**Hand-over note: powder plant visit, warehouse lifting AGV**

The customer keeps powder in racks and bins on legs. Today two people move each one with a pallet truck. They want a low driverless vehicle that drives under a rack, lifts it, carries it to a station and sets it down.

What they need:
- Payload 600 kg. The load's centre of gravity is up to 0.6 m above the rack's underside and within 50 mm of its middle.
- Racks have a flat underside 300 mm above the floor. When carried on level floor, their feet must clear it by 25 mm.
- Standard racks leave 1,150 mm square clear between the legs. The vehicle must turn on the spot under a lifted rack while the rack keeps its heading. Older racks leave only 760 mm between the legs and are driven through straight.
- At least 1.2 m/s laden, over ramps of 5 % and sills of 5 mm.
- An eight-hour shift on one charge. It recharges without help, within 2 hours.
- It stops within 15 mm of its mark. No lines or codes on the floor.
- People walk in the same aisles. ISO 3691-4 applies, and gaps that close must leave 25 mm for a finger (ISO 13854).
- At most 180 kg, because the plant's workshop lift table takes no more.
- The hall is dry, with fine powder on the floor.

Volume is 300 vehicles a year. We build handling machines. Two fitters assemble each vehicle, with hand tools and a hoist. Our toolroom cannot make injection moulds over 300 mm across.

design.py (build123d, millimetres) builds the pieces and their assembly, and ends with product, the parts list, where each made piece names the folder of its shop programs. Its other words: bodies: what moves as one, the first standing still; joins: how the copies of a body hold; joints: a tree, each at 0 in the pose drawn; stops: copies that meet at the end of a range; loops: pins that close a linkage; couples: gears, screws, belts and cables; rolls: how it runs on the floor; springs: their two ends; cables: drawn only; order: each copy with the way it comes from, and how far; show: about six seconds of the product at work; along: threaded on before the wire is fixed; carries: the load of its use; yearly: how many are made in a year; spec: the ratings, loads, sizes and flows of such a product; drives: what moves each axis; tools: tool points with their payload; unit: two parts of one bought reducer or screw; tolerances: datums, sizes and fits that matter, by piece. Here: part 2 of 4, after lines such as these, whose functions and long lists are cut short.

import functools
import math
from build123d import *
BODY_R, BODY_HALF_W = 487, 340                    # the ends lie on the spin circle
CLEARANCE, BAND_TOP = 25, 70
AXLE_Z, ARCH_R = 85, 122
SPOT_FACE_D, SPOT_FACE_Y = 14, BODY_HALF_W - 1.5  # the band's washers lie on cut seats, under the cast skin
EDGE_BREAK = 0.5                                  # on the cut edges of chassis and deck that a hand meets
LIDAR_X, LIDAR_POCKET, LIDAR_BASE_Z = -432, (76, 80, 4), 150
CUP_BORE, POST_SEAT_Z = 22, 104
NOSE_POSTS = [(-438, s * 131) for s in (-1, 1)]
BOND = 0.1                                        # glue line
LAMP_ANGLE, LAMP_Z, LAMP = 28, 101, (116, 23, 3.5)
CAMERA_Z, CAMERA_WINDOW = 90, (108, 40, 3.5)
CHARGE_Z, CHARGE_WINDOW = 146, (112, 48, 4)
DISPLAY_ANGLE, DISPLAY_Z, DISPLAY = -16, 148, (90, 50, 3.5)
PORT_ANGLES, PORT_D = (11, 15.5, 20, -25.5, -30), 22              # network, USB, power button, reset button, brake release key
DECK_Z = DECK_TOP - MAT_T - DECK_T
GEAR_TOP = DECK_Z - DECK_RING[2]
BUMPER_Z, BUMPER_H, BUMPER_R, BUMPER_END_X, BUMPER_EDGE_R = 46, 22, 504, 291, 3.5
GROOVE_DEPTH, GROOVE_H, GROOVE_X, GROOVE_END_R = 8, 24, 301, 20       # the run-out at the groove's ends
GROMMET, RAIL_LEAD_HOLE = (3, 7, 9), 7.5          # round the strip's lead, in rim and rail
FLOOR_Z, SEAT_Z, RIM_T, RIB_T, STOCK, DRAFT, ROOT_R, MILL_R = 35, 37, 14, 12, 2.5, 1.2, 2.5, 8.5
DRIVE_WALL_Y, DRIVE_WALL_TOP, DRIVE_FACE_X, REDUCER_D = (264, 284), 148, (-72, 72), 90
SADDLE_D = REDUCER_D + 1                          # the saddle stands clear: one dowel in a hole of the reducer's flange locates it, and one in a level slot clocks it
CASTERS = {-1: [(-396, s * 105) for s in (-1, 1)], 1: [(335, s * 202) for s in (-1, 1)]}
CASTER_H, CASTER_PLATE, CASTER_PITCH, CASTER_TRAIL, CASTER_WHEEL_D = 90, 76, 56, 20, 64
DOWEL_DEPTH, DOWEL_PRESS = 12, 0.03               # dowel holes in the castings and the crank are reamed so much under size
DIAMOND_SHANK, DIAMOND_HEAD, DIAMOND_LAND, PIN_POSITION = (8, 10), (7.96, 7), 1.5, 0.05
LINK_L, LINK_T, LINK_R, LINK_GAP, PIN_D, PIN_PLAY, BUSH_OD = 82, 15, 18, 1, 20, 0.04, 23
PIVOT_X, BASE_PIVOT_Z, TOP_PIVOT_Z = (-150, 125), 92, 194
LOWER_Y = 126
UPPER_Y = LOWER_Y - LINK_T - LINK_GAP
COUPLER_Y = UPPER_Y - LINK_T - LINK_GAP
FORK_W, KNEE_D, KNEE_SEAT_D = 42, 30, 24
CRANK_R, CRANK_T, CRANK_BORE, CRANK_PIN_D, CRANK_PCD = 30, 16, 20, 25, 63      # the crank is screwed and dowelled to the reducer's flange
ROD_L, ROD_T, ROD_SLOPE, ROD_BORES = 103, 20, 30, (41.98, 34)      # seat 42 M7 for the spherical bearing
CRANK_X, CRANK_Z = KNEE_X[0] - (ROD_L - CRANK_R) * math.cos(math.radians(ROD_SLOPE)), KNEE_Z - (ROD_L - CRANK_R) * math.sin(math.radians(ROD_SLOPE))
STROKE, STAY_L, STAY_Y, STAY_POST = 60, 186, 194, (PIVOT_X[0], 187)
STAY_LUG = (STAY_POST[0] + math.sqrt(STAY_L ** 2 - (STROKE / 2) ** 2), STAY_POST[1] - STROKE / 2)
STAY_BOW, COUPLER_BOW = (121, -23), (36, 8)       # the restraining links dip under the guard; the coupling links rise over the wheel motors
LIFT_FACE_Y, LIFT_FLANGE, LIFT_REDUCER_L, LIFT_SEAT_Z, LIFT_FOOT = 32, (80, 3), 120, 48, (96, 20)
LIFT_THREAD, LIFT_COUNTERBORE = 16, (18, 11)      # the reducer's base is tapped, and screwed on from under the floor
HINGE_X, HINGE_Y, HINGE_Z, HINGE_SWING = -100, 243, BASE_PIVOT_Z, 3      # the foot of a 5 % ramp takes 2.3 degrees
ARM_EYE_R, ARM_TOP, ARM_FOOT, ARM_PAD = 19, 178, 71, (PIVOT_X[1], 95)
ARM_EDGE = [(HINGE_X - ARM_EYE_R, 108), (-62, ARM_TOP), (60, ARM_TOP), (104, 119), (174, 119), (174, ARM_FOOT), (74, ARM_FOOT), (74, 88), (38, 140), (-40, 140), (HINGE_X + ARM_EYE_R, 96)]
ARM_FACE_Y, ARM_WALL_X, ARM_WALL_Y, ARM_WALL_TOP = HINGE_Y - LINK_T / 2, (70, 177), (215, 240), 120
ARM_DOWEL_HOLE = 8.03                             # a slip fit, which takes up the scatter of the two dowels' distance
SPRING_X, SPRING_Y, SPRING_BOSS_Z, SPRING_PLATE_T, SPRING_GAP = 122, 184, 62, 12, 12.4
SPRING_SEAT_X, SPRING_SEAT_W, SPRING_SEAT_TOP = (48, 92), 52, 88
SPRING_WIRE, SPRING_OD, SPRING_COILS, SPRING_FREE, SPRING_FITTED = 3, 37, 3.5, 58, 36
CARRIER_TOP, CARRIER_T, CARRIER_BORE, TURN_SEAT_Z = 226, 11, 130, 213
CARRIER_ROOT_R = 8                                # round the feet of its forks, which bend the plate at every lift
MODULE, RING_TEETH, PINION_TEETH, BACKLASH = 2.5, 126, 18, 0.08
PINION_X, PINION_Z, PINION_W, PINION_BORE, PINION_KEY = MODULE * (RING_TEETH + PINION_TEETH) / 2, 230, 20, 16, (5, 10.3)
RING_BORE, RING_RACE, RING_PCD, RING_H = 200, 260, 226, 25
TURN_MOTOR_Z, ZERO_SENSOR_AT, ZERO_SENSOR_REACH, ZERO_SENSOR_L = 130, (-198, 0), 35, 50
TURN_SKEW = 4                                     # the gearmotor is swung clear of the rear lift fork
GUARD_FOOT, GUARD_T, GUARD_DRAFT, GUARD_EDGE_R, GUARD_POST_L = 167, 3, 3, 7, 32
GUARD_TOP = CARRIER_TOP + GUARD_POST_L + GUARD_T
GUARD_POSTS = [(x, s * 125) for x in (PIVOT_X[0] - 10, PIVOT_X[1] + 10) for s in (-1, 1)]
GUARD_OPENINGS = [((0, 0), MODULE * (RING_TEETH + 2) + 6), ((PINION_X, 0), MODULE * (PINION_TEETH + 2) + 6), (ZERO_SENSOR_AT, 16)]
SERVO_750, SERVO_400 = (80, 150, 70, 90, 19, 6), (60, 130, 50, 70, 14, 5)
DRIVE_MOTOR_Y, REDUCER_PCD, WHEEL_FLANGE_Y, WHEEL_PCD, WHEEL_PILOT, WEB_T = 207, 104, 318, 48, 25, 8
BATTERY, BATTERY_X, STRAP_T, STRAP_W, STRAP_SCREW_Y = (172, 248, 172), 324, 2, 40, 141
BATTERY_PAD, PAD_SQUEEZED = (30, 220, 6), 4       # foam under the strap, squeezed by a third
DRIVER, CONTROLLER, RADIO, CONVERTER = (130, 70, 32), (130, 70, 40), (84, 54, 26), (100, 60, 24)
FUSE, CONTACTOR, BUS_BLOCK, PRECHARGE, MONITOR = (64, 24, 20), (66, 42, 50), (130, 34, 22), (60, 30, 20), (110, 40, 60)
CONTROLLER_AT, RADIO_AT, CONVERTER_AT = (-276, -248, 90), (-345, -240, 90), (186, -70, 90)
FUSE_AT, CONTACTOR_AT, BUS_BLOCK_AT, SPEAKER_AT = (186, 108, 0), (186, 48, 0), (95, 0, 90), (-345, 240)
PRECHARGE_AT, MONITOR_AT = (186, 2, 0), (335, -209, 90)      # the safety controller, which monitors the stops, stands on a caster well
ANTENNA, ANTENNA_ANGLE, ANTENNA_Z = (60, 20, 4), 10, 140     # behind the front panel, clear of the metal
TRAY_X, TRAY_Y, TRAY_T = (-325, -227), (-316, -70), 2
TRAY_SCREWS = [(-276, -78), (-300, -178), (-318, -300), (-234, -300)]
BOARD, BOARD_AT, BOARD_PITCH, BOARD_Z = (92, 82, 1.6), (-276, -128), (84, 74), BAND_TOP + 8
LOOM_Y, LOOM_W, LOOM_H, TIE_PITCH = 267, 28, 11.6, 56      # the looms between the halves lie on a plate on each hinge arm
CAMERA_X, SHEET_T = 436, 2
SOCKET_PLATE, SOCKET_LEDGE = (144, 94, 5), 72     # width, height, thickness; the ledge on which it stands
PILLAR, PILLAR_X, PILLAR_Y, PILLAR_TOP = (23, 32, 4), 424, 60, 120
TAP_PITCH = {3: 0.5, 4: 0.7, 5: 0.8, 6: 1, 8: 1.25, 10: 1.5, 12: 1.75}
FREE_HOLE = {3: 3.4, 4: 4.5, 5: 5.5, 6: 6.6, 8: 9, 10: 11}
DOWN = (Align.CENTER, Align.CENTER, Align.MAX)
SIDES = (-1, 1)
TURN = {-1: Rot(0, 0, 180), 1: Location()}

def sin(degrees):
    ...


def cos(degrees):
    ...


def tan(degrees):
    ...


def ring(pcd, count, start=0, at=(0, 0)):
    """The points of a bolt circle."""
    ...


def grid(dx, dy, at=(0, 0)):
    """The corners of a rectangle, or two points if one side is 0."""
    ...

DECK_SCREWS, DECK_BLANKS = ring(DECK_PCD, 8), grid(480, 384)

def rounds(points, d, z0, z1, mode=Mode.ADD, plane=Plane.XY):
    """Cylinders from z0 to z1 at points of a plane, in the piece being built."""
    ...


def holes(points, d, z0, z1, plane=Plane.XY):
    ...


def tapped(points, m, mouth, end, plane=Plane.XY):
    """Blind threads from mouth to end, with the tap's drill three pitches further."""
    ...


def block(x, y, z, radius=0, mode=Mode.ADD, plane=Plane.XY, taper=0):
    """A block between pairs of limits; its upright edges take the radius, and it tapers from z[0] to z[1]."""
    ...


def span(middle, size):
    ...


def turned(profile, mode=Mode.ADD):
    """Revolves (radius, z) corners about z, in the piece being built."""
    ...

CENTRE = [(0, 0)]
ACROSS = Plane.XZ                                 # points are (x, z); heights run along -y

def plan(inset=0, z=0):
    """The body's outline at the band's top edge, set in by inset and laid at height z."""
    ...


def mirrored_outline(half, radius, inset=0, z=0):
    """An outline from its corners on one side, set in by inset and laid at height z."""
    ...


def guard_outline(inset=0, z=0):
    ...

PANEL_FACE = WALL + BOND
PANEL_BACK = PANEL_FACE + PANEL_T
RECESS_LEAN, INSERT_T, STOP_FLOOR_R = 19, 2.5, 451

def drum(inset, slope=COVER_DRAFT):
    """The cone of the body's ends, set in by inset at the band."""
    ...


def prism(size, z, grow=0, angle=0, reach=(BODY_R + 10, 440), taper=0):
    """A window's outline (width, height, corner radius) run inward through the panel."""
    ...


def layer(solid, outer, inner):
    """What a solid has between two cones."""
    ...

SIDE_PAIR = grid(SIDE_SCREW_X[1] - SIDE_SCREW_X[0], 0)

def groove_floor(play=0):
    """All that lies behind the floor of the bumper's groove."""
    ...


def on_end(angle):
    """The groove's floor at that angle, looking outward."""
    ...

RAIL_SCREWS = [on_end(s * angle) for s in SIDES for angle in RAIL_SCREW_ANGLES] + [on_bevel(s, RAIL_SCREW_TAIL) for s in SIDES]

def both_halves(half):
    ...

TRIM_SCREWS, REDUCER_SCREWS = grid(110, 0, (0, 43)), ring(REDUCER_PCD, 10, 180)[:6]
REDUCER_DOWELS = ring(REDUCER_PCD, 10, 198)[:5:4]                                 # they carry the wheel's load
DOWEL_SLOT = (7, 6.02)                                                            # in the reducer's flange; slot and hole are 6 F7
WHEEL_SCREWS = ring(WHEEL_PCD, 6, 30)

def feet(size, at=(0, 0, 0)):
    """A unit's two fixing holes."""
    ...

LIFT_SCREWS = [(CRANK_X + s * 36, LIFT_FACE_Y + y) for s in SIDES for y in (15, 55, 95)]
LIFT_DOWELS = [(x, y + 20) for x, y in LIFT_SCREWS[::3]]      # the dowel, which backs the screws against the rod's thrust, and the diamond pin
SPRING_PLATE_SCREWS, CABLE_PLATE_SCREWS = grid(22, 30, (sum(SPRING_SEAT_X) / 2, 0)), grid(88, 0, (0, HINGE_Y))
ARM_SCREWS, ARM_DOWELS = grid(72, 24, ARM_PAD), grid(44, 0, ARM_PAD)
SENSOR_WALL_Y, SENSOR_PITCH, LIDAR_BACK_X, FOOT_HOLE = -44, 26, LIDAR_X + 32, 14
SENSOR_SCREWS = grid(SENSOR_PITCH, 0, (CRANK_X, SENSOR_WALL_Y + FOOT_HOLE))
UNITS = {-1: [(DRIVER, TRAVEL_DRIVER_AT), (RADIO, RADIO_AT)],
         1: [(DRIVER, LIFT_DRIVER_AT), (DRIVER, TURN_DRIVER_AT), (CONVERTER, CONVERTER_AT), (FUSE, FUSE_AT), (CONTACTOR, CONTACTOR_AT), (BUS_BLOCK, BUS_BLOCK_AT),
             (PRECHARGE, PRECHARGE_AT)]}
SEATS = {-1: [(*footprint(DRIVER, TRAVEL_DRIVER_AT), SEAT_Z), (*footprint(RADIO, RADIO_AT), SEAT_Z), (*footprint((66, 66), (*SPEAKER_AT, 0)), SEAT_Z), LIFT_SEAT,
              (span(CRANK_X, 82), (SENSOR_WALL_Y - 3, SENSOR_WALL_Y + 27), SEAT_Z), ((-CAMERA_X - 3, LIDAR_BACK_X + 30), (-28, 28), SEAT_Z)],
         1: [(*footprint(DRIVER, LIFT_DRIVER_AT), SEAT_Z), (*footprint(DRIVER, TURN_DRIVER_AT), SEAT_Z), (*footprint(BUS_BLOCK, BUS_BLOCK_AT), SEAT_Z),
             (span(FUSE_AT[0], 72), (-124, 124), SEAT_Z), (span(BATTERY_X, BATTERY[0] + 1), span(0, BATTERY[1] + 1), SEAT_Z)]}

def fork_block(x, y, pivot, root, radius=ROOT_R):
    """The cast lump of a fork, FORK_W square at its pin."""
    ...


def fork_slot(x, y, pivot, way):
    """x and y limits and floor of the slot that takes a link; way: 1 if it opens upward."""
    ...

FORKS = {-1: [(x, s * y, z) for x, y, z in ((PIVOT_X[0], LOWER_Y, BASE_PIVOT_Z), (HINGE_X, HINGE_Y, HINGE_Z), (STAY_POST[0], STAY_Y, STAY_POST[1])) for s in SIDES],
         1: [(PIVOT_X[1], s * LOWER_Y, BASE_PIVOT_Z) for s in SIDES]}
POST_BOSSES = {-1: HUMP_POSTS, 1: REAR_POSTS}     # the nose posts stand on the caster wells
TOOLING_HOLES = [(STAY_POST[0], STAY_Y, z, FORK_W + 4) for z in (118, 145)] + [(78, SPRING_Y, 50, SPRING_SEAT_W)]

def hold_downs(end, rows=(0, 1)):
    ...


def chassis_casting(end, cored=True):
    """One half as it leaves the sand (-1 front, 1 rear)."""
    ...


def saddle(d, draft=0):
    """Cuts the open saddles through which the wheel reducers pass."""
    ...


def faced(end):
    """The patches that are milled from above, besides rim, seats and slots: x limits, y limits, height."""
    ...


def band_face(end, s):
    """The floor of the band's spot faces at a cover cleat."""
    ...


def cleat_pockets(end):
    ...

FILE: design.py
ARM_FLATS = [(span(ARM_PAD[0], 130), (s * ARM_FACE_Y, s * (ARM_FACE_Y + 18)), ARM_FOOT - 2) for s in SIDES]
PILLAR_FACE, PILLAR_SCREWS = CAMERA_X - SOCKET_PLATE[2], [(s * PILLAR_Y, z) for s in SIDES for z in (SOCKET_LEDGE + 10, PILLAR_TOP - 10)]
PILLAR_FLATS = [((PILLAR_FACE, PILLAR_FACE + 18), span(s * PILLAR_Y, PILLAR[1] + 20), SOCKET_LEDGE) for s in SIDES]


def chassis(end):
    """A casting with the cuts that both halves have."""
    with BuildPart() as groove:
        block((GROOVE_X - GROOVE_END_R, 600), span(0, 2 * BODY_HALF_W + 10), span(BUMPER_Z, GROOVE_H))
        add(groove_floor(), mode=Mode.SUBTRACT)
    with BuildPart() as rim:
        extrude(plan(-5, BAND_TOP), 5)
        extrude(plan(GROOVE_DEPTH, BAND_TOP), 5, mode=Mode.SUBTRACT)      # leaves a lip that backs the foot of cover and panel against a kick
    with BuildPart() as half:
        add(chassis_casting(end))
        add(groove.part.rotate(Axis.Z, 90 - 90 * end), mode=Mode.SUBTRACT)
        add(rim.part, mode=Mode.SUBTRACT)
        block((-600, 600), (-400, 400), (0, CLEARANCE), mode=Mode.SUBTRACT)
        holes(hold_downs(end), FREE_HOLE[6], CLEARANCE, FLOOR_Z + 1)
        for x, y, z in SEATS[end] + faced(end) + cleat_pockets(end):
            block(x, y, (z, DECK_Z), MILL_R, Mode.SUBTRACT)
        for x, y, z in FORKS[end]:
            across, along, floor = fork_slot(x, y, z, 1)
            block(across, along, (floor, DECK_Z), 6.5, Mode.SUBTRACT)
            holes([(x, z)], PIN_D, *span(-y, FORK_W + 6), ACROSS)
        for at in CASTERS[end]:
            block(span(at[0], CASTER_PLATE + 4), span(at[1], CASTER_PLATE + 4), (CASTER_H - 5, CASTER_H), MILL_R, Mode.SUBTRACT)
            holes(grid(CASTER_PITCH, CASTER_PITCH, at), FREE_HOLE[8], CASTER_H, POST_SEAT_Z)
        tapped(POST_BOSSES[end], 5, POST_SEAT_Z, POST_SEAT_Z - 12)
        holes([p for size, at in UNITS[end] for p in feet(size, at)], 4, CLEARANCE, SEAT_Z)
        holes(CENTRE, GROMMET[1], -9, 1, Plane(TURN[end] * on_end(0).location))
        for seat in RAIL_SCREWS:
            holes(CENTRE, 3, -8, 1, Plane(TURN[end] * seat.location))
        for s in SIDES:
            holes(SIDE_PAIR, FREE_HOLE[6], -RIM_T - 2, 0, band_face(end, s))
            holes(SIDE_PAIR, SPOT_FACE_D, 0, STOCK, band_face(end, s))
    return half.part


def break_sole(piece):
    """Chamfers the underside's outline, and the mouths of the wells and holes in it."""
    chamfer(piece.faces().filter_by(Plane.XY).sort_by(Axis.Z)[0].edges(), EDGE_BREAK)


def make_front_chassis():
    with BuildPart() as piece:
        add(chassis(-1))
        saddle(SADDLE_D)
        for s in SIDES:
            mouth = s * DRIVE_WALL_Y[1]
            block(DRIVE_FACE_X, (mouth, s * 300), (0, DECK_Z), mode=Mode.SUBTRACT)
            tapped([(x, AXLE_Z + z) for x, z in REDUCER_SCREWS], 6, mouth, mouth - s * 11, ACROSS)
            tapped([(x, AXLE_Z + z) for x, z in TRIM_SCREWS], 4, mouth, mouth - s * 9, ACROSS)
            holes([(x, AXLE_Z + z) for x, z in REDUCER_DOWELS], 6 - DOWEL_PRESS, mouth, mouth - s * (DOWEL_DEPTH + 1), ACROSS)
            tapped([(x, s * SPRING_Y + y) for x, y in SPRING_PLATE_SCREWS], 8, SPRING_SEAT_TOP, SPRING_SEAT_TOP - 16)
            for x, y, z, width in TOOLING_HOLES:
                holes([(x, z)], FREE_HOLE[6], *span(s * y, width + 2), ACROSS)
            holes([(PIVOT_X[0], BASE_PIVOT_Z)], PIN_D, *span(s * STAY_Y, FORK_W + 8), ACROSS)      # the lift pivots are bored through the restraining posts, on their neutral axis
        holes(NOSE_POSTS, 5, CASTER_H - STOCK, POST_SEAT_Z)
        holes(LIFT_SCREWS, FREE_HOLE[10], CLEARANCE, LIFT_SEAT_Z)
        holes(LIFT_SCREWS, LIFT_COUNTERBORE[0], CLEARANCE, CLEARANCE + LIFT_COUNTERBORE[1])
        holes(LIFT_DOWELS, 8 - DOWEL_PRESS, CLEARANCE, LIFT_SEAT_Z)
        holes(TRAY_SCREWS, 24, BAND_TOP, BAND_TOP + 5)
        tapped(TRAY_SCREWS, 5, BAND_TOP, BAND_TOP - 12)
        holes(grid(53, 53, SPEAKER_AT) + SENSOR_SCREWS, 4, CLEARANCE, SEAT_Z)
        holes(grid(0, 32, (FOOT_HOLE - CAMERA_X, 0)) + grid(0, 32, (LIDAR_BACK_X + FOOT_HOLE + 4, 0)), 4, CLEARANCE, SEAT_Z)
        holes([SPEAKER_AT] + ring(40, 8, 0, SPEAKER_AT), 11, CLEARANCE, SEAT_Z)      # the speaker sounds through these
        break_sole(piece)
    return piece.part


def make_rear_chassis():
    with BuildPart() as piece:
        add(chassis(1))
        for x, y, z in ARM_FLATS + PILLAR_FLATS:
            block(x, y, (z, DECK_Z), MILL_R, Mode.SUBTRACT)
        for s in SIDES:
            for points, d in ((ARM_SCREWS, 10), (ARM_DOWELS, 8 - DOWEL_PRESS), ([(PIVOT_X[1], BASE_PIVOT_Z)], PIN_D)):      # the lift pivots are bored through this wall
                holes(points, d, s * ARM_WALL_Y[0], s * ARM_FACE_Y, ACROSS)
        tapped(grid(0, 2 * SPRING_Y, (SPRING_X, 0)), 12, SPRING_BOSS_Z, SPRING_BOSS_Z - 26)
        tapped(grid(0, 2 * STRAP_SCREW_Y, (CASTERS[1][0][0], 0)), 5, POST_SEAT_Z, POST_SEAT_Z - 12)
        tapped(feet(MONITOR, MONITOR_AT), 4, POST_SEAT_Z, POST_SEAT_Z - 10)
        holes(PILLAR_SCREWS, 6, PILLAR_X - PILLAR[0] / 2, PILLAR_FACE, Plane.YZ)
        break_sole(piece)
    return piece.part


def make_hinge_arm():
    """Drawn in (x, z) of the robot."""
    with BuildPart() as piece:
        with BuildSketch():
            with BuildLine():
                ends = [(HINGE_X + s * ARM_EYE_R, HINGE_Z) for s in SIDES]
                FilletPolyline(ends[0], *ARM_EDGE, ends[1], radius=8)
                ThreePointArc(ends[1], (HINGE_X, HINGE_Z - ARM_EYE_R), ends[0])
            make_face()
        extrude(amount=LINK_T)
        with Locations((HINGE_X, HINGE_Z, LINK_T)):
            CounterSinkHole(BUSH_OD / 2, BUSH_OD / 2 + 0.6, counter_sink_angle=90)
        holes(ARM_SCREWS, FREE_HOLE[10], 0, LINK_T)
        holes(ARM_DOWELS, ARM_DOWEL_HOLE, 0, LINK_T)
        tapped([(x, LINK_T / 2) for x, _ in CABLE_PLATE_SCREWS], 4, -ARM_TOP, 10 - ARM_TOP, ACROSS)
    return piece.part


def make_spring_plate():
    with BuildPart() as piece:
        with BuildSketch() as outline:
            Polygon(*both_halves([(SPRING_X + 20, 21), (SPRING_SEAT_X[1] + 4, SPRING_SEAT_W / 2), (SPRING_SEAT_X[0], SPRING_SEAT_W / 2)]), align=None)
            fillet(outline.vertices(), 6)
        extrude(amount=SPRING_PLATE_T)
        holes(SPRING_PLATE_SCREWS, FREE_HOLE[8], 0, SPRING_PLATE_T)
        holes([(SPRING_X, 0)], 20, 0, SPRING_PLATE_T)
    return piece.part


SPRING_Z = SPRING_SEAT_TOP + SPRING_PLATE_T
POST_FLANGE = SPRING_SEAT_TOP - SPRING_GAP - SPRING_BOSS_Z
POST_SHOULDER = SPRING_Z + SPRING_GAP - SPRING_BOSS_Z
POST_TOP, POST_STUD, POST_THREAD, POST_D = SPRING_Z + SPRING_FITTED + 21 - SPRING_BOSS_Z, 22, 25, 28


def make_spring_post():
    """M12 at both ends; its flange ends the hinge's swing one way, the sleeve on its shoulder the other."""
    with BuildPart() as piece:
        turned([(0, -POST_STUD), (4.8, -POST_STUD), (6, 1.2 - POST_STUD), (6, -4), (4.7, -4), (4.7, 0), (POST_D / 2, 0), (POST_D / 2, POST_FLANGE), (8, POST_FLANGE),
                (8, POST_SHOULDER), (6, POST_SHOULDER), (6, POST_TOP - 1.2), (4.8, POST_TOP), (0, POST_TOP)])
        holes([(0, POST_FLANGE / 2)], 6.5, -POST_D, POST_D, ACROSS)      # for a tommy bar
    return piece.part


def tube(bore, outside, length, lead=0):
    with BuildPart() as piece:
        rounds(CENTRE, outside, 0, length)
        if lead:
            chamfer(piece.edges().filter_by(GeomType.CIRCLE), lead)
        holes(CENTRE, bore, 0, length)
    return piece.part


SLEEVE = (13, POST_D, SPRING_FITTED - SPRING_GAP)


def make_stop_sleeve():
    return tube(*SLEEVE)


def make_hinge_spring():
    return tube(SPRING_OD - 2 * SPRING_WIRE, SPRING_OD, SPRING_FITTED)


# ======================================================================== Lift and turntable
CLIP_GROOVE, CLIP_SLOT, CLIP_T, CLIP_EDGE = 19, 1.3, 1.2, 3      # DIN 471 for a shaft of 20
PIN_HEAD, PIVOT_GRIP = (26, 4), FORK_W + 2.5      # the forks' outer faces stay as cast


def clip_end(start):
    """The profile of a journal's end, from the circlip's groove on."""
    r, end = (PIN_D - PIN_PLAY) / 2, start + CLIP_SLOT + CLIP_EDGE
    return [(r, start), (CLIP_GROOVE / 2, start), (CLIP_GROOVE / 2, start + CLIP_SLOT), (r, start + CLIP_SLOT), (r, end - 1), (r - 1, end), (0, end)]


def make_pivot_pin():
    with BuildPart() as piece:
        turned([(0, -PIN_HEAD[1]), (PIN_HEAD[0] / 2, -PIN_HEAD[1]), (PIN_HEAD[0] / 2, 0), ((PIN_D - PIN_PLAY) / 2, 0), *clip_end(PIVOT_GRIP)])
    return piece.part


KNEE_STEPS = (COUPLER_Y - LINK_T / 2, COUPLER_Y + (LINK_T + LINK_GAP) / 2, LOWER_Y + (LINK_T + LINK_GAP) / 2)
KNEE_PRESS = 0.04


def make_knee_shaft():
    body, seat, (a, b, c) = (KNEE_D - PIN_PLAY) / 2, (KNEE_SEAT_D + KNEE_PRESS) / 2, KNEE_STEPS
    half = [(body, a - 1), (body - 1, a), (seat, a), (seat, b - 0.5), (seat - 0.5, b), ((PIN_D - PIN_PLAY) / 2, b), *clip_end(c)]
    with BuildPart() as piece:
        turned([(r, -z) for r, z in half[::-1]] + half)
    return piece.part


ROD_PLAY, SPACER_LEAD = 0.3, 0.4                  # the play lies on each side of the rod's small end
ROD_SPACER = (KNEE_D + 0.5, 38, KNEE_STEPS[0] - ROD_T / 2 - ROD_PLAY)


def make_rod_spacer():
    """One on each side of the connecting rod, against the coupling links: they keep the rod in line with its spherical bearing."""
    with BuildPart() as piece:
        add(tube(*ROD_SPACER))
        chamfer(piece.edges().filter_by(GeomType.CIRCLE), SPACER_LEAD)
    return piece.part


def link_outline(length, radii, waist, bow):
    """Two eyes, and a waist that runs by way of the bow's points."""
    with BuildSketch() as outline:
        if bow:
            with BuildLine():
                FilletPolyline((0, 0), *bow, (length, 0), radius=60)
                offset(amount=waist / 2)
            make_face()
        else:
            Rectangle(length, waist, align=(Align.MIN, Align.CENTER))
        for x, radius in zip((0, length), radii):
            with Locations((x, 0)):
                Circle(radius)
            fillet([v for v in outline.vertices() if 0 < v.X < length and abs(math.hypot(v.X - x, v.Y) - radius) < 0.01], 12)
    return outline.sketch


def link(length, bores, radii=(LINK_R, LINK_R), waist=28, thick=LINK_T, bow=()):
    with BuildPart() as piece:
        extrude(link_outline(length, radii, waist, bow), thick)
        for x, bore in zip((0, length), bores):
            with Locations((x, 0, thick)):
                CounterSinkHole(bore / 2, bore / 2 + 0.6, counter_sink_angle=90)
    return piece.part


def make_lift_link():
    return link(LINK_L, (BUSH_OD, BUSH_OD))


def make_coupling_link():
    length, (x, up) = PIVOT_X[1] - PIVOT_X[0], COUPLER_BOW
    return link(length, (KNEE_SEAT_D, KNEE_SEAT_D), (LINK_R + 1, LINK_R + 1), 22, bow=[(x, up), (length - x, up)])


def make_restraining_link():
    return link(STAY_L, (BUSH_OD, BUSH_OD), waist=22, bow=[STAY_BOW])


def make_connecting_rod():
    return link(ROD_L, ROD_BORES, (30, 26), 36, ROD_T)


CRANK_COLLAR, CRANK_PIN_L = (30, 3), ROD_T - 0.3
CRANK_SCREWS, CRANK_DOWEL, CRANK_COUNTERBORE = ring(CRANK_PCD, 6)[1:], ring(CRANK_PCD, 1, 150), (15, 8.5)


def crank_outline():
    hub, boss = 42, 18
    slope = math.degrees(math.asin((hub - boss) / CRANK_R))
    a, b = (hub * sin(slope), hub * cos(slope)), (CRANK_R + boss * sin(slope), boss * cos(slope))
    with BuildSketch() as outline:
        with BuildLine():
            ThreePointArc(a, (-hub, 0), (a[0], -a[1]))
            Line((a[0], -a[1]), (b[0], -b[1]))
            ThreePointArc((b[0], -b[1]), (CRANK_R + boss, 0), b)
            Line(b, a)
        make_face()
    return outline.sketch


def make_crank():
    collar = CRANK_T + CRANK_COLLAR[1]
    top = collar + CRANK_PIN_L
    with BuildPart() as piece:
        extrude(crank_outline(), CRANK_T)
        rounds([(CRANK_R, 0)], CRANK_COLLAR[0], CRANK_T, collar)
        rounds([(CRANK_R, 0)], CRANK_PIN_D - 0.02, collar, top)
        chamfer(piece.edges().sort_by(Axis.Z)[-1], 0.6)
        holes(CENTRE, CRANK_BORE, 0, top)
        holes(CRANK_DOWEL, 8 - DOWEL_PRESS, 0, CRANK_T)
        with Locations(*[(x, y, CRANK_T) for x, y in CRANK_SCREWS]):
            CounterBoreHole(FREE_HOLE[8] / 2, CRANK_COUNTERBORE[0] / 2, CRANK_COUNTERBORE[1])
        tapped([(CRANK_R, 0)], 10, top, top - 20)
    return piece.part


CARRIER_FORKS = [(x, s * UPPER_Y, TOP_PIVOT_Z) for x in PIVOT_X for s in SIDES] + [(STAY_LUG[0], s * STAY_Y, STAY_LUG[1]) for s in SIDES]
RING_SCREWS, RING_DOWELS = ring(RING_PCD, 8, 22.5), ring(RING_PCD, 2, 90)
TURN_SCREWS, ZERO_SCREWS, CAMERA_TRAY_SCREWS = ring(70, 4, 45 + TURN_SKEW, (PINION_X, 0)), grid(0, 28, (-170, 0)), grid(0, 164)
TURN_SEAT = (span(PINION_X + 6, 76), span(0, 82))
CARRIER_EDGE = [(216, 38), (150, 48), (150, 136), (104, 140), (60, 220), (7, 220), (-56, 140), (-180, 136)]


@functools.cache
def carrier_casting():
    top, under = CARRIER_TOP + STOCK, CARRIER_TOP - CARRIER_T
    with BuildPart() as flanks:
        extrude(mirrored_outline(CARRIER_EDGE, 9), top - STAY_LUG[1] + FORK_W, taper=DRAFT)
    with BuildPart() as casting:
        block((-300, 300), (-300, 300), (under, top))
        turned([(0, under), (CARRIER_BORE / 2, under), (CARRIER_BORE / 2 - (top - under) * tan(DRAFT), top), (0, top)], Mode.SUBTRACT)
        block(span(PINION_X + 1, 66), span(0, 70), (under + 1, TURN_SEAT_Z - STOCK), 8, taper=DRAFT)
        for x, y, z in CARRIER_FORKS:
            fork_block(x, y, z, under, CARRIER_ROOT_R)
        add(flanks.part.mirror(Plane.XY.offset(top / 2)), mode=Mode.INTERSECT)      # the fillets run out at the plate's edge
    return casting.part


def make_lift_carrier():
    with BuildPart() as piece:
        add(carrier_casting())
        block((-300, 300), (-300, 300), (CARRIER_TOP, DECK_Z), mode=Mode.SUBTRACT)
        block(*TURN_SEAT, (200, TURN_SEAT_Z), 6.5, Mode.SUBTRACT)
        for x, y, z in CARRIER_FORKS:
            across, along, floor = fork_slot(x, y, z, -1)
            block(across, along, (100, floor), 6.5, Mode.SUBTRACT)
            holes([(x, z)], PIN_D, *span(-y, FORK_W + 6), ACROSS)
        for points, d in (([(PINION_X, 0)], 50), (TURN_SCREWS, FREE_HOLE[6]), (RING_SCREWS, 8), (RING_DOWELS, 8 - DOWEL_PRESS), (ZERO_SCREWS, 5), (CAMERA_TRAY_SCREWS, 4)):
            holes(points, d, TURN_SEAT_Z, CARRIER_TOP)
        tapped(GUARD_POSTS, 5, CARRIER_TOP, CARRIER_TOP - 11.5)
    return piece.part


def guard_body(inset=0, foot=GUARD_FOOT):
    """The guard's outer body, or with an inset the room under it."""
    with BuildPart() as body:
        extrude(guard_outline(inset + (foot - GUARD_FOOT) * tan(GUARD_DRAFT), foot), GUARD_TOP - inset - foot, taper=GUARD_DRAFT)
        fillet(body.edges().group_by(Axis.Z)[-1], GUARD_EDGE_R - inset)
    return body.part


def make_lift_guard():
    with BuildPart() as piece:
        add(guard_body())
        add(guard_body(GUARD_T, GUARD_FOOT - 10), mode=Mode.SUBTRACT)
        for at, d in GUARD_OPENINGS:
            holes([at], d, GUARD_TOP - GUARD_T - 1, GUARD_TOP)
        holes(GUARD_POSTS, FREE_HOLE[5], GUARD_TOP - GUARD_T, GUARD_TOP)
    return piece.part


def gear_outline(teeth):
    """Involute teeth of 20 degrees, one of them on +x."""
    pitch = MODULE * teeth / 2
    base, root, tip = pitch * cos(20), pitch - 1.25 * MODULE, pitch + MODULE
    involute = lambda r: math.degrees(math.tan(math.acos(base / r)) - math.acos(base / r))
    half = lambda r: 90 / teeth - math.degrees(BACKLASH / 2 / pitch) + involute(pitch) - involute(max(r, base))
    start, steps = max(base, root), 2 if teeth > 60 else 5
    radii = [start + (tip - start) * k / steps for k in range(steps + 1)]
    point = lambda r, k, s: Vector(r * cos(k * 360 / teeth + s * half(r)), r * sin(k * 360 / teeth + s * half(r)))
    edges = []
    for k in range(teeth):
        for s in SIDES:
            flank = [point(r, k, s) for r in radii]
            edges.append(Edge.make_three_point_arc(*flank) if steps == 2 else Edge.make_spline(flank))
            if base > root:
                edges.append(Edge.make_line(point(root, k, s), flank[0]))
        edges += [Edge.make_line(point(tip, k, -1), point(tip, k, 1)), Edge.make_line(point(root, k, 1), point(root, k + 1, -1))]
    return Face(Wire.combine(edges)[0])


def make_pinion():
    with BuildPart() as piece:
        extrude(gear_outline(PINION_TEETH), PINION_W, dir=(0, 0, 1))
        holes(CENTRE, PINION_BORE, 0, PINION_W)
        block((0, PINION_KEY[1]), span(0, PINION_KEY[0]), (0, PINION_W), mode=Mode.SUBTRACT)      # keyway DIN 6885
    return piece.part


# ======================================================================== Sheet metal and board
# Angle brackets: width, height, foot, thickness, holes in the wall (y, z, d), holes in the foot (x, y)
SENSOR_SPOTS = [(s * CRANK_R * cos(ROD_SLOPE), CRANK_Z - SEAT_Z - s * CRANK_R * sin(ROD_SLOPE)) for s in SIDES]
LIDAR_SCREWS, CAMERA_SCREWS, SOCKET_SCREWS = grid(16, 0, (0, LIDAR_BASE_Z + 10)), grid(14, 0, (0, CAMERA_Z)), grid(40, 0, (0, CHARGE_Z))
wall_holes = lambda points: [(y, z - SEAT_Z, FREE_HOLE[4]) for y, z in points]
LIDAR_BRACKET = (50, 132, 27, 4, wall_holes(LIDAR_SCREWS), grid(0, 32, (FOOT_HOLE + 4, 0)))
CAMERA_BRACKET = (50, 66, 22, SHEET_T, wall_holes(CAMERA_SCREWS), grid(0, 32, (FOOT_HOLE, 0)))
SENSOR_BRACKET = (76, 98, 22, SHEET_T, [(y, z, 12.5) for y, z in SENSOR_SPOTS], grid(0, SENSOR_PITCH, (FOOT_HOLE, 0)))


def bracket(width, height, foot, t, wall, floor):
    """The wall's outer face lies on x = 0 and the foot points along +x; the bend's inner radius is t."""
    with BuildPart() as piece:
        with BuildSketch(ACROSS) as section:
            Polygon((0, 0), (foot, 0), (foot, t), (t, t), (t, height), (0, height), align=None)
            fillet(section.vertices().sort_by_distance((t, t, 0))[0], t)
            fillet(section.vertices().sort_by_distance((0, 0, 0))[0], 2 * t)
        extrude(amount=width / 2, both=True)
        fillet(piece.edges().filter_by(Axis.X).group_by(Axis.Z)[-1] + piece.edges().filter_by(Axis.Z).group_by(Axis.X)[-1], 3)
        for y, z, d in wall:
            holes([(y, z)], d, 0, t, Plane.YZ)
        holes(floor, FREE_HOLE[4], 0, t)
    return piece.part


def make_lidar_bracket():
    return bracket(*LIDAR_BRACKET)


def make_camera_bracket():
    return bracket(*CAMERA_BRACKET)


def make_socket_bracket():
    """Drawn in (y, z) of the robot."""
    width, height, t = SOCKET_PLATE
    with BuildPart() as piece:
        block(span(0, width), (SOCKET_LEDGE, SOCKET_LEDGE + height), (0, t), 5)
        holes(CAMERA_SCREWS + SOCKET_SCREWS, FREE_HOLE[4], 0, t)
        holes(PILLAR_SCREWS, FREE_HOLE[6], 0, t)
    return piece.part

def make_sensor_bracket():
    return bracket(*SENSOR_BRACKET)


STRAP_INSIDE, STRAP_RISE, STRAP_END = BATTERY[1] / 2 + 2.5, SEAT_Z + BATTERY[2] + PAD_SQUEEZED - POST_SEAT_Z, STRAP_SCREW_Y + 10


def make_battery_strap():
    t, y = STRAP_T, STRAP_INSIDE
    inner, outer = [(y, STRAP_RISE), (y + t, t)], [(y + t, STRAP_RISE + t), (y, 0)]
    half = [inner[0], outer[1], (STRAP_END, 0), (STRAP_END, t), inner[1], outer[0]]
    with BuildPart() as piece:
        with BuildSketch(Plane.YZ) as section:
            Polygon(*half, *[(-a, b) for a, b in half[::-1]], align=None)
            for corners, radius in ((inner, t), (outer, 2 * t)):
                fillet([section.vertices().sort_by_distance((s * a, b, 0))[0] for a, b in corners for s in SIDES], radius)
        extrude(amount=STRAP_W / 2, both=True)
        holes(grid(0, 2 * STRAP_SCREW_Y), FREE_HOLE[5] + 0.5, 0, t)
    return piece.part


def make_electronics_tray():
    with BuildPart() as piece:
        block(TRAY_X, TRAY_Y, (0, TRAY_T), 5)
        holes(TRAY_SCREWS, FREE_HOLE[5], 0, TRAY_T)
        holes(feet(CONTROLLER, CONTROLLER_AT), 5.4, 0, TRAY_T)   # for clinch nuts M4
        holes(grid(*BOARD_PITCH, BOARD_AT), 4.2, 0, TRAY_T)      # for clinch standoffs M3
    return piece.part


def make_cable_plate():
    with BuildPart() as piece:
        block(span(0, 120), span(LOOM_Y, LOOM_W), (0, SHEET_T), 4)
        for x, y in CABLE_PLATE_SCREWS:
            block(span(x, 16), (LOOM_Y, y - 7), (0, SHEET_T), 4)
        holes(CABLE_PLATE_SCREWS, FREE_HOLE[4], 0, SHEET_T)
    return piece.part


def make_camera_tray():
    with BuildPart() as piece:
        rounds(CENTRE, RING_BORE - 6, 0, SHEET_T)
        holes(CENTRE, 30, 0, SHEET_T)
        holes(CAMERA_TRAY_SCREWS + grid(38, 38), FREE_HOLE[4], 0, SHEET_T)
    return piece.part


def make_zero_bracket():
    with BuildPart() as piece:
        block((ZERO_SENSOR_AT[0] - 14, -162), span(0, 44), (0, SHEET_T), 5)
        holes([ZERO_SENSOR_AT], 12.5, 0, SHEET_T)
        holes(ZERO_SCREWS, FREE_HOLE[5], 0, SHEET_T)
    return piece.part


def make_safety_board():
    with BuildPart() as piece:
        block(span(0, BOARD[0]), span(0, BOARD[1]), (0, BOARD[2]))
        holes(grid(*BOARD_PITCH), 3.2, 0, BOARD[2])
    return piece.part


def thread(d, start, end, male=False, pitch=None):
    return {"male": male, "d": d, "pitch": pitch or TAP_PITCH[d], "from": list(start), "to": list(end)}


def threads(points, d, z0, z1, plane=Plane.XY):
    return [thread(d, plane.from_local_coords((x, y, z0)), plane.from_local_coords((x, y, z1))) for x, y in points]


# Servo motors: the flange's face lies on z = 0, the shaft points along +z, the sockets along +y
BRAKE_L, ENCODER_L, SHAFT_L, RUN = 32, 26, 30, 0.1


def servo_case(size, pcd, screw, z0, z1):
    """A length of motor frame, with its corners relieved for the flange screws."""
    block(span(0, size), span(0, size), (z0, z1), 4)
    for x, y in ring(pcd + 12, 4, 45):
        block(span(x, 2 * screw + 8), span(y, 2 * screw + 8), (z0, z1), 4, Mode.SUBTRACT)


def servo_stator(size, length, spigot, pcd, shaft, screw):
    back = BRAKE_L + ENCODER_L - length
    with BuildPart() as piece:
        servo_case(size, pcd, screw, back, -8)
        block(span(0, size), span(0, size), (-8, 0), 5)
        rounds(CENTRE, spigot - 0.04, 0, 3)
        holes(ring(pcd, 4, 45), FREE_HOLE[screw], -8, 0)
        holes(CENTRE, shaft + RUN, back, 3)
        holes(CENTRE, size / 2 + 1, back, -14)
    return piece.part


def servo_rotor(size, length, spigot, pcd, shaft, screw):
    with BuildPart() as piece:
        rounds(CENTRE, shaft, ENCODER_L - 10 - length, SHAFT_L)
        rounds(CENTRE, size / 2, BRAKE_L + ENCODER_L - length + 0.3, -14.3)
        block(span(0, screw), (0, shaft / 2 + 2), (8, SHAFT_L - 2))      # key
    return piece.part


def servo_brake(size, length, spigot, pcd, shaft, screw):
    with BuildPart() as piece:
        servo_case(size, pcd, screw, ENCODER_L - length, ENCODER_L + BRAKE_L - length)
        holes(CENTRE, shaft + RUN, -length, 0)
    return piece.part


def servo_encoder(size, length, spigot, pcd, shaft, screw):
    with BuildPart() as piece:
        servo_case(size, pcd, screw, -length, ENCODER_L - length)
        holes(CENTRE, shaft + 1, ENCODER_L - 11 - length, 0)
        for z in (6, 19):                         # sockets: encoder; power and brake
            block(span(0, 22), (size / 2, size / 2 + 12), span(z - length, 11), 2)
    return piece.part


def motor_mount(servo, plane):
    """Cuts a reducer's input side; the plane is the motor's flange, looking into the reducer."""
    _, _, spigot, pcd, shaft, screw = servo
    holes(CENTRE, spigot, 0, 4, plane)
    holes(CENTRE, shaft + 13 + RUN, 0, SHAFT_L + 4.2, plane)
    holes(ring(pcd, 4, 45), screw, 0, 14, plane)


def reducer_sun(servo, reach):
    """The input: a keyed hub for the motor's shaft, and the sun's shaft."""
    shaft, screw = servo[4:]
    with BuildPart() as piece:
        rounds(CENTRE, shaft + 13, 5, SHAFT_L + 4)
        rounds(CENTRE, 14, SHAFT_L + 4, reach)
        holes(CENTRE, shaft, 5, SHAFT_L)
        block(span(0, screw), (0, shaft / 2 + 2.3), (5, SHAFT_L), mode=Mode.SUBTRACT)
    return piece.part


def make_wheel_reducer():
    y, wall = DRIVE_MOTOR_Y, DRIVE_WALL_Y[1]
    with BuildPart() as piece:
        block(span(0, 80), span(0, 80), (y, y + 18), 5)
        rounds(CENTRE, REDUCER_D, y + 18, WHEEL_FLANGE_Y - 5)
        rounds(CENTRE, 116, wall, wall + 7)
        holes(REDUCER_SCREWS, FREE_HOLE[6], wall, wall + 7)
        holes(REDUCER_DOWELS[:1], DOWEL_SLOT[1], wall, wall + 7)
        with BuildSketch(Plane.XY.offset(wall)):
            with Locations(REDUCER_DOWELS[1]):
                SlotOverall(*DOWEL_SLOT)
        extrude(amount=7, mode=Mode.SUBTRACT)
        motor_mount(SERVO_750, Plane.XY.offset(y))
        holes(CENTRE, 16, y, WHEEL_FLANGE_Y)
        holes(CENTRE, 64 + RUN, y + 50, WHEEL_FLANGE_Y)
        holes(CENTRE, 74 + RUN, y + 50, wall + 16)
    return piece.part


def make_wheel_reducer_output():
    with BuildPart() as piece:
        rounds(CENTRE, 74, DRIVE_MOTOR_Y + 50 + RUN, DRIVE_WALL_Y[1] + 16 - RUN)
        rounds(CENTRE, 64, DRIVE_WALL_Y[1], WHEEL_FLANGE_Y)
        rounds(CENTRE, WHEEL_PILOT - 0.04, WHEEL_FLANGE_Y, WHEEL_FLANGE_Y + 6)
        holes(CENTRE, 15, DRIVE_MOTOR_Y, DRIVE_MOTOR_Y + 76)
        holes(WHEEL_SCREWS, 8, WHEEL_FLANGE_Y - 15, WHEEL_FLANGE_Y)
    return piece.part


LIFT_BASE = Plane((-CRANK_X, LIFT_SEAT_Z - CRANK_Z, LIFT_FACE_Y), x_dir=(1, 0, 0), z_dir=(0, 1, 0))      # the lift reducer's underside; its points are the robot's x and y


def make_lift_reducer():
    """Its output face lies on z = 0 and its foot toward -y."""
    back, sole = -LIFT_REDUCER_L, LIFT_SEAT_Z - CRANK_Z
    with BuildPart() as piece:
        rounds(CENTRE, 100, back + 18, 0)
        block(span(0, 80), span(0, 80), (back, back + 18), 5)
        block(span(0, 64), (sole, 0), (back + 22, -4))
        block(span(0, LIFT_FOOT[0]), (-110, 0), (-sole - LIFT_FOOT[1], -sole), 10, plane=ACROSS)
        for points, d in ((LIFT_SCREWS, 10), (LIFT_DOWELS, 8)):
            holes(points, d, 0, LIFT_THREAD, LIFT_BASE)
        motor_mount(SERVO_750, Plane.XY.offset(back))
        holes(CENTRE, 16, back, 0)
        holes(CENTRE, LIFT_FLANGE[0] + RUN, back + 50, 0)
        holes(CENTRE, 88 + RUN, -46, -8)
    return piece.part


def make_lift_reducer_output():
    with BuildPart() as piece:
        size, face = LIFT_FLANGE
        rounds(CENTRE, size, 50 + RUN - LIFT_REDUCER_L, face)
        rounds(CENTRE, 88, RUN - 46, -8 - RUN)
        rounds(CENTRE, CRANK_BORE - 0.02, face, face + 8)
        chamfer(piece.edges().sort_by(Axis.Z)[-1], 0.6)
        holes(CRANK_SCREWS, 8, face - 15, face)
        holes(CRANK_DOWEL, 8, face - DOWEL_DEPTH, face)
        holes(CENTRE, 15, -LIFT_REDUCER_L, 76 - LIFT_REDUCER_L)
    return piece.part


TURN_INPUT = Plane((0, -45, TURN_MOTOR_Z), x_dir=(0, 0, 1), z_dir=(0, 1, 0))


def make_turn_reducer():
    with BuildPart() as piece:
        block(span(0, 62), span(0, 62), (TURN_SEAT_Z - 10, TURN_SEAT_Z), 7)
        rounds(CENTRE, 50 - 0.04, TURN_SEAT_Z, TURN_SEAT_Z + 5)
        rounds(CENTRE, 60, TURN_MOTOR_Z, TURN_SEAT_Z - 10)
        block(span(0, 62), span(0, 62), (0, 76), 4, plane=TURN_INPUT)
        holes(ring(70, 4, 45), 6, TURN_SEAT_Z - 10, TURN_SEAT_Z)
        motor_mount(SERVO_400, TURN_INPUT)
        holes(CENTRE, 16, 0, 45, TURN_INPUT)
        holes(CENTRE, 15, TURN_MOTOR_Z - 12, TURN_SEAT_Z)
        holes(CENTRE, 44 + RUN, TURN_SEAT_Z - 44, TURN_SEAT_Z - 14)
        holes(CENTRE, 22 + RUN, TURN_SEAT_Z - 14, TURN_SEAT_Z + 5)
    return piece.part


def make_turn_reducer_output():
    top = PINION_Z + PINION_W - 0.3
    with BuildPart() as piece:
        rounds(CENTRE, 14, TURN_MOTOR_Z - 10, TURN_SEAT_Z - 20)
        rounds(CENTRE, 44, TURN_SEAT_Z - 44 + RUN, TURN_SEAT_Z - 14 - RUN)
        rounds(CENTRE, 22, TURN_SEAT_Z - 20, PINION_Z)
        rounds(CENTRE, PINION_BORE - 0.02, PINION_Z, top)
        block((0, PINION_KEY[1] - 0.3), span(0, PINION_KEY[0] - 0.02), (PINION_Z + 1, top - 1))      # key
        holes(CENTRE, 5, top - 13, top)
    return piece.part


def race(r):
    """The four-point raceway between the slewing rings, upward."""
    mid = (CARRIER_TOP + GEAR_TOP) / 2
    return [(r, mid - 4), (r + 4, mid), (r, mid + 4)]


def make_slewing_inner_ring():
    r, top = RING_RACE / 2, CARRIER_TOP + RING_H
    with BuildPart() as piece:
        turned([(RING_BORE / 2, CARRIER_TOP), (r, CARRIER_TOP), *race(r), (r, top), (RING_BORE / 2, top)])
        with Locations(*[(x, y, top) for x, y in RING_SCREWS]):
            CounterBoreHole(FREE_HOLE[8] / 2, 7.5, 10)
        holes(RING_DOWELS, 8, CARRIER_TOP, CARRIER_TOP + 12)
    return piece.part


def make_slewing_gear_ring():
    r, low = RING_RACE / 2 + RUN, GEAR_TOP - RING_H
    with BuildPart() as piece:
        extrude(Pos(0, 0, low) * gear_outline(RING_TEETH), RING_H, dir=(0, 0, 1))
        turned([(0, low), (r, low), *race(r), (r, GEAR_TOP), (0, GEAR_TOP)], Mode.SUBTRACT)
        holes(DECK_SCREWS, 8, low, GEAR_TOP)
    return piece.part


CASTER_AXLE = [(CASTER_TRAIL, CASTER_WHEEL_D / 2)]


def make_caster_plate():
    with BuildPart() as piece:
        block(span(0, CASTER_PLATE), span(0, CASTER_PLATE), (CASTER_H - 12, CASTER_H), 8)
        rounds(CENTRE, 64, CASTER_H - 18, CASTER_H - 12)
        holes(grid(CASTER_PITCH, CASTER_PITCH), 8, CASTER_H - 12, CASTER_H)
        holes(CENTRE, 30 + RUN, CASTER_H - 18, CASTER_H)
        holes(CENTRE, 42, CASTER_H - 8, CASTER_H)
    return piece.part


def make_caster_fork():
    crown = CASTER_H - 18 - RUN / 2
    with BuildPart() as piece:
        rounds(CENTRE, 72, crown - 5, crown)
        rounds(CENTRE, 30, crown, CASTER_H - 3)
        rounds(CENTRE, 40, CASTER_H - 8 + RUN / 2, CASTER_H - 3)
        for s in SIDES:
            with BuildSketch(ACROSS.offset(s * 28.5)):
                Polygon((-18, crown - 2), (CASTER_TRAIL - 8, CASTER_WHEEL_D / 2 - 5), (CASTER_TRAIL + 9, CASTER_WHEEL_D / 2), (18, crown - 2), align=None)
                with Locations(*CASTER_AXLE):
                    Circle(11)
            extrude(amount=2, both=True)
        rounds(CASTER_AXLE, 12, -33, 33, plane=ACROSS)
    return piece.part


def make_caster_wheels():
    with BuildPart() as piece:
        for s in SIDES:
            rounds(CASTER_AXLE, CASTER_WHEEL_D, s * 2, s * 26.2, plane=ACROSS)
        fillet(piece.edges().filter_by(GeomType.CIRCLE), 6)
        rounds(CASTER_AXLE, 28, -2, 2, plane=ACROSS)
        holes(CASTER_AXLE, 12 + RUN, -30, 30, ACROSS)
    return piece.part


def make_bearing_outer_ring():
    with BuildPart() as piece:
        rounds(CENTRE, 42, -8, 8)
        Sphere(17.8, mode=Mode.SUBTRACT)
    return piece.part


def make_bearing_inner_ring():
    with BuildPart() as piece:
        Sphere(17.75)
        block(span(0, 40), span(0, 40), span(0, ROD_T), mode=Mode.INTERSECT)
        holes(CENTRE, CRANK_PIN_D, -ROD_T, ROD_T)
    return piece.part


def make_circlip():
    inner = CLIP_GROOVE / 2
    with BuildPart() as piece:
        with BuildSketch():
            with Locations((0, 0.5)):
                Circle(inner + 2.1)
            with Locations(*grid(7.6, 0, (0, -inner - 1))):
                Rectangle(4, 6)
            Circle(inner + 4, mode=Mode.INTERSECT)
            Circle(inner, mode=Mode.SUBTRACT)
            Rectangle(3.6, 20, align=(Align.CENTER, Align.MAX), mode=Mode.SUBTRACT)
            with Locations(*grid(7.6, 0, (0, -10.9))):
                Circle(1, mode=Mode.SUBTRACT)
        extrude(amount=CLIP_T)
    return piece.part


def make_battery():
    length, width, height = BATTERY
    with BuildPart() as piece:
        block(span(0, length), span(0, width), (0, height), 9)
        chamfer(piece.edges().group_by(Axis.Z)[-1], 2)
        block((-length / 2 - 8, -length / 2), (50, 114), (74, 112), 2)      # main terminals
        block((45, 75), span(0, 40), (height, height + 16), 3)               # charge and data socket
        block(span(-40, 16), span(0, 120), (height, height + 14), 4)         # handle
        block(span(-40, 20), span(0, 96), (height, height + 9), mode=Mode.SUBTRACT)
    return piece.part


def make_battery_pad():
    with BuildPart() as piece:
        Box(*BATTERY_PAD, align=DOWN)
    return piece.part


def make_cable_tie():
    strap, thick, top = span(0, 4.8), 1.3, SHEET_T + LOOM_H
    with BuildPart() as piece:
        block(span(0, LOOM_W + 2 * thick), (-thick, top + thick), strap, thick, plane=Plane.YZ)
        block((-LOOM_W / 2 - 6, -LOOM_W / 2), (top - 7, top + thick), span(0, 8), 1, plane=Plane.YZ)      # head
        block(span(0, LOOM_W), (0, top), strap, mode=Mode.SUBTRACT, plane=Plane.YZ)
    return piece.part


def make_clinch_nut():
    with BuildPart() as piece:
        turned([(2, -0.9), (2.7, -0.9), (2.7, 0), (3.95, 0), (3.95, 2), (2, 2)])
    return piece.part


SOCKET_H = 6


def socket_spots(size, count):
    return [((k - (count - 1) / 2) * (size[0] - 22) / count, 0) for k in range(count)]


def unit(size, count):
    """A cased unit on a flange with two holes, and a row of keyed sockets on top."""
    length, width, height = size
    with BuildPart() as piece:
        block(span(0, length - 18), span(0, width), (3, height), 3)
        chamfer(piece.edges().group_by(Axis.Z)[-1], 1)
        block(span(0, length), span(0, width), (0, 3), 3)
        holes(feet(size), FREE_HOLE[4], 0, 3)
        for x, y in socket_spots(size, count):
            block(span(x, min((length - 22) / count - 1.5, 14)), span(y, 16), (height, height + SOCKET_H))
            block(span(x, 2), (8, 9.5), (height, height + SOCKET_H))
    return piece.part


def make_thermal_pad():
    with BuildPart() as piece:
        block(span(0, DRIVER[0]), span(0, DRIVER[1]), (0, 0.5), 3)
        holes(feet(DRIVER), FREE_HOLE[4], 0, 0.5)
    return piece.part


def make_speaker():
    with BuildPart() as piece:
        block(span(0, 66), span(0, 66), (0, 2), 6)
        turned([(0, 2), (30, 2), (20, 21), (22.5, 21), (22.5, 35), (0, 35)])
        turned([(0, 0), (28, 0), (10, 12), (0, 9)], Mode.SUBTRACT)
        holes(grid(53, 53), FREE_HOLE[4], 0, 2)
    return piece.part


LIDAR_W, LIDAR_NECK, LIDAR_TOP, LIDAR_HEAD_SCREWS = 64, 193, 229, grid(48, 48)


def make_lidar_base():
    with BuildPart() as piece:
        block(span(0, LIDAR_W), span(0, LIDAR_W), (LIDAR_BASE_Z, LIDAR_NECK), 5)
        fillet(piece.edges().group_by(Axis.Z)[-1], 1.5)
        with Locations(*[(k * 12 + n * 4.5, s * LIDAR_W / 2, LIDAR_NECK - 9) for k in SIDES for n in (-1, 0, 1) for s in SIDES]):
            Box(1.8, 4, 10, mode=Mode.SUBTRACT)      # vents
        rounds(LIDAR_HEAD_SCREWS, 4.8, LIDAR_NECK, LIDAR_NECK + 3)      # screw heads
        holes(LIDAR_HEAD_SCREWS, 2, LIDAR_NECK + 1.5, LIDAR_NECK + 3)
        holes(LIDAR_SCREWS, 4, LIDAR_W / 2 - 9, LIDAR_W / 2, Plane.YZ)
    return piece.part


def make_lidar_head():
    with BuildPart() as piece:
        turned([(0, LIDAR_NECK), (25.5, LIDAR_NECK), (23, LIDAR_TOP), (0, LIDAR_TOP)])
        fillet(piece.edges().sort_by(Axis.Z)[-1], 2.5)
        block(span(0, LIDAR_W - 7), span(0, LIDAR_W - 7), (LIDAR_NECK, LIDAR_NECK + 1.5), 4)
        holes(LIDAR_HEAD_SCREWS, 5, LIDAR_NECK, LIDAR_NECK + 2)
    return piece.part


def make_depth_camera():
    """Its back lies on z = 0 and it looks along +z; the charging socket likewise."""
    with BuildPart() as piece:
        block(span(0, 90), span(CAMERA_Z, 25), (0, 26), 10)
        holes([(x, CAMERA_Z) for x in (-28, -12, 28)], 11, 25, 26)
        holes(CAMERA_SCREWS, 4, 0, 10)
    return piece.part


def make_charging_socket():
    with BuildPart() as piece:
        block(span(0, CHARGE_WINDOW[0] - 3), span(CHARGE_Z, CHARGE_WINDOW[1] - 3), (0, 42), 4)
        for z, size in ((42, (CHARGE_WINDOW[0] - 8, CHARGE_WINDOW[1] - 8)), (20, (52, 24))):
            with BuildSketch(Plane.XY.offset(z)):
                with Locations((0, CHARGE_Z)):
                    Rectangle(*size)
        loft(mode=Mode.SUBTRACT)                  # funnel
        rounds(grid(24, 0, (0, CHARGE_Z)), 16, 20, 28)
        holes(grid(24, 0, (0, CHARGE_Z)), 8, 14, 28)
        holes(SOCKET_SCREWS, 4, 0, 10)
    return piece.part


def make_upward_camera():
    with BuildPart() as piece:
        block(span(0, 50), span(0, 50), (-40, 0), 5)
        rounds(CENTRE, 28, 0, 10)
        holes(CENTRE, 18, 8, 10)
        holes(grid(38, 38), 4, -10, 0)
    return piece.part


def make_display():
    with BuildPart() as piece:
        add(layer(prism(DISPLAY, DISPLAY_Z, 6, reach=(BODY_R, 458)), drum(PANEL_BACK + BOND), drum(80)))
        add(prism(DISPLAY, DISPLAY_Z, -0.6, reach=(477, 465)))
    return piece.part


def make_light_strip():
    return layer(prism((100, 14, 1), LAMP_Z), drum(PANEL_FACE + INSERT_T + BOND), drum(PANEL_FACE + INSERT_T + 4))


def make_antenna():
    return layer(prism((*ANTENNA[:2], 2), ANTENNA_Z), drum(PANEL_BACK + BOND), drum(PANEL_BACK + BOND + ANTENNA[2]))


def make_stop_body():
    with BuildPart() as piece:
        rounds(CENTRE, 29.5, 0, 11)
        fillet(piece.edges().sort_by(Axis.Z)[-1], 1.2)
        rounds(CENTRE, PORT_D, -13, 0)
        holes(CENTRE, 18.3, 5, 11)
    return piece.part


def make_stop_head():
    with BuildPart() as piece:
        rounds(CENTRE, 32, 22, 39)
        fillet(piece.edges().sort_by(Axis.Z)[-1], 4)
        rounds(CENTRE, 18, 10, 22)
    return piece.part


def make_stop_contacts():
    with BuildPart() as piece:
        block(span(0, 29.5), span(0, 29.5), (-19, -13), 2)
        for s in SIDES:
            block(span(s * 5, 9.7), span(0, 38), (-47, -19))
    return piece.part


def make_panel_nut():
    with BuildPart() as piece:
        rounds(CENTRE, 29, -6, 0)
        holes(ring(29, 12), 2.9, -6, 0)
        holes(CENTRE, PORT_D, -6, 0)
    return piece.part


def panel_port(mouth=None):
    """A round 22 mm panel fitting: a socket with that mouth, or a push button."""
    with BuildPart() as piece:
        rounds(CENTRE, 27, 0, 3)
        chamfer(piece.edges().sort_by(Axis.Z)[-1], 1)
        rounds(CENTRE, PORT_D, -24, 0)
        if mouth:
            block(span(0, mouth[1]), span(0, mouth[0]), (-9, 3), mode=Mode.SUBTRACT)
        else:
            rounds(CENTRE, 17, 3, 4.5)
    return piece.part


def make_proximity_switch(length=40):
    with BuildPart() as piece:
        rounds(CENTRE, 12, -length, 0)
        chamfer(piece.edges().filter_by(GeomType.CIRCLE), 0.5)
    return piece.part


def hexagon(flats, z0, z1, mode=Mode.ADD):
    with BuildSketch(Plane.XY.offset(z0)) as outline:
        RegularPolygon(flats / 2, 6, major_radius=False)
    extrude(outline.sketch, z1 - z0, mode=mode)


def nut(d, flats, height, collar=0):
    with BuildPart() as piece:
        hexagon(flats, 0, height)
        if collar:
            rounds(CENTRE, flats - 1.5, height, height + collar)
        holes(CENTRE, d, 0, height + collar)
    return piece.part


def cover_post(length):
    with BuildPart() as piece:
        hexagon(10, 0, length)
        rounds(CENTRE, 5, -10, 0)
        holes(CENTRE, 5, length - 12, length)
    return piece.part


def dowel(d, length):
    with BuildPart() as piece:
        rounds(CENTRE, d, 0, length)
        chamfer(piece.edges().filter_by(GeomType.CIRCLE), 0.6)
    return piece.part


def make_diamond_pin():
    """Its shank lies under z = 0, and its head is relieved toward +x and -x."""
    (shank, depth), (head, height) = DIAMOND_SHANK, DIAMOND_HEAD
    with BuildPart() as piece:
        rounds(CENTRE, head, 0, height)
        chamfer(piece.edges().sort_by(Axis.Z)[-1], 1)
        with BuildSketch():
            land = math.sqrt(head ** 2 - DIAMOND_LAND ** 2) / 2
            waist = DIAMOND_LAND / 2 + land * tan(30)
            Polygon((waist, 0), (0, waist / tan(30)), (-waist, 0), (0, -waist / tan(30)), align=None)
        extrude(amount=height, mode=Mode.INTERSECT)
        rounds(CENTRE, shank, -depth, 0)
        chamfer(piece.edges().sort_by(Axis.Z)[0], 0.6)
    return piece.part


SCREW_KINDS = {"Cap": "ISO4762", "Button": "ISO7380", "Countersunk": "ISO10642"}
CAP_HEADS, BUTTON_HEADS, KEYS = {3: 5.5, 4: 7, 5: 8.5, 6: 10, 8: 13, 10: 16}, {4: 7.6, 5: 9.5, 6: 10.5}, {3: 2, 4: 2.5, 5: 3, 6: 4, 8: 5, 10: 8}


def screw(kind, d, length):
    r = d / 2
    if kind == "Cap":
        head = [(r, 0), (CAP_HEADS[d] / 2, 0), (CAP_HEADS[d] / 2, 0.9 * d), (CAP_HEADS[d] * 0.45, d)]
    elif kind == "Button":
        head = [(r, 0), (BUTTON_HEADS[d] / 2, 0), (BUTTON_HEADS[d] / 2, 0.08 * d), (BUTTON_HEADS[d] * 0.4, 0.33 * d), (0.42 * d, 0.55 * d)]
    else:
        head = [(r, -0.62 * d), (1.12 * d, 0)]
    top = head[-1][1]
    with BuildPart() as piece:
        turned([(0, -length), (r - 0.5, -length), (r, 0.5 - length), *head, (0, top)])
        hexagon(KEYS[d], top - 0.4 * d, top, Mode.SUBTRACT)
    return piece.part


# ======================================================================== Where each copy goes, on which body, and in which order
PLACES, BODIES, JOINS, ORDER, SCREWS = {}, {"front": []}, [], [], {}
ABOVE, FLIP = [0, 0, 1], Rot(180, 0, 0)
HALF, HAND = {-1: "front", 1: "rear"}, {-1: "left", 1: "right"}


def copy(piece, body, place=Location()):
    """Notes one more copy of a piece and gives its name."""
    PLACES.setdefault(piece, []).append(place)
    name = f"{piece}-{len(PLACES[piece])}"
    BODIES.setdefault(body, []).append(name)
    return name


def put(names, way=ABOVE, travel=260, **more):
    names = [names] if isinstance(names, str) else list(names)
    return {"put": names, **more} if "path" in more else {"put": names, "from": list(way), "travel": travel, **more}


def group(name, steps, way=ABOVE, travel=260, **more):
    return [{"group": name, "steps": steps}, put("@" + name, way, travel, **more)]


def joined(name, other, how):
    JOINS.append([name, other, how])
    return name


def outward(place):
    return [round(v, 5) for v in Plane(place).z_dir]


def fit(piece, body, place, points=CENTRE, z=0, travel=20):
    """Copies at points of a face, which come in along its normal."""
    return put([copy(piece, body, place * Pos(x, y, z)) for x, y in points], outward(place), travel)
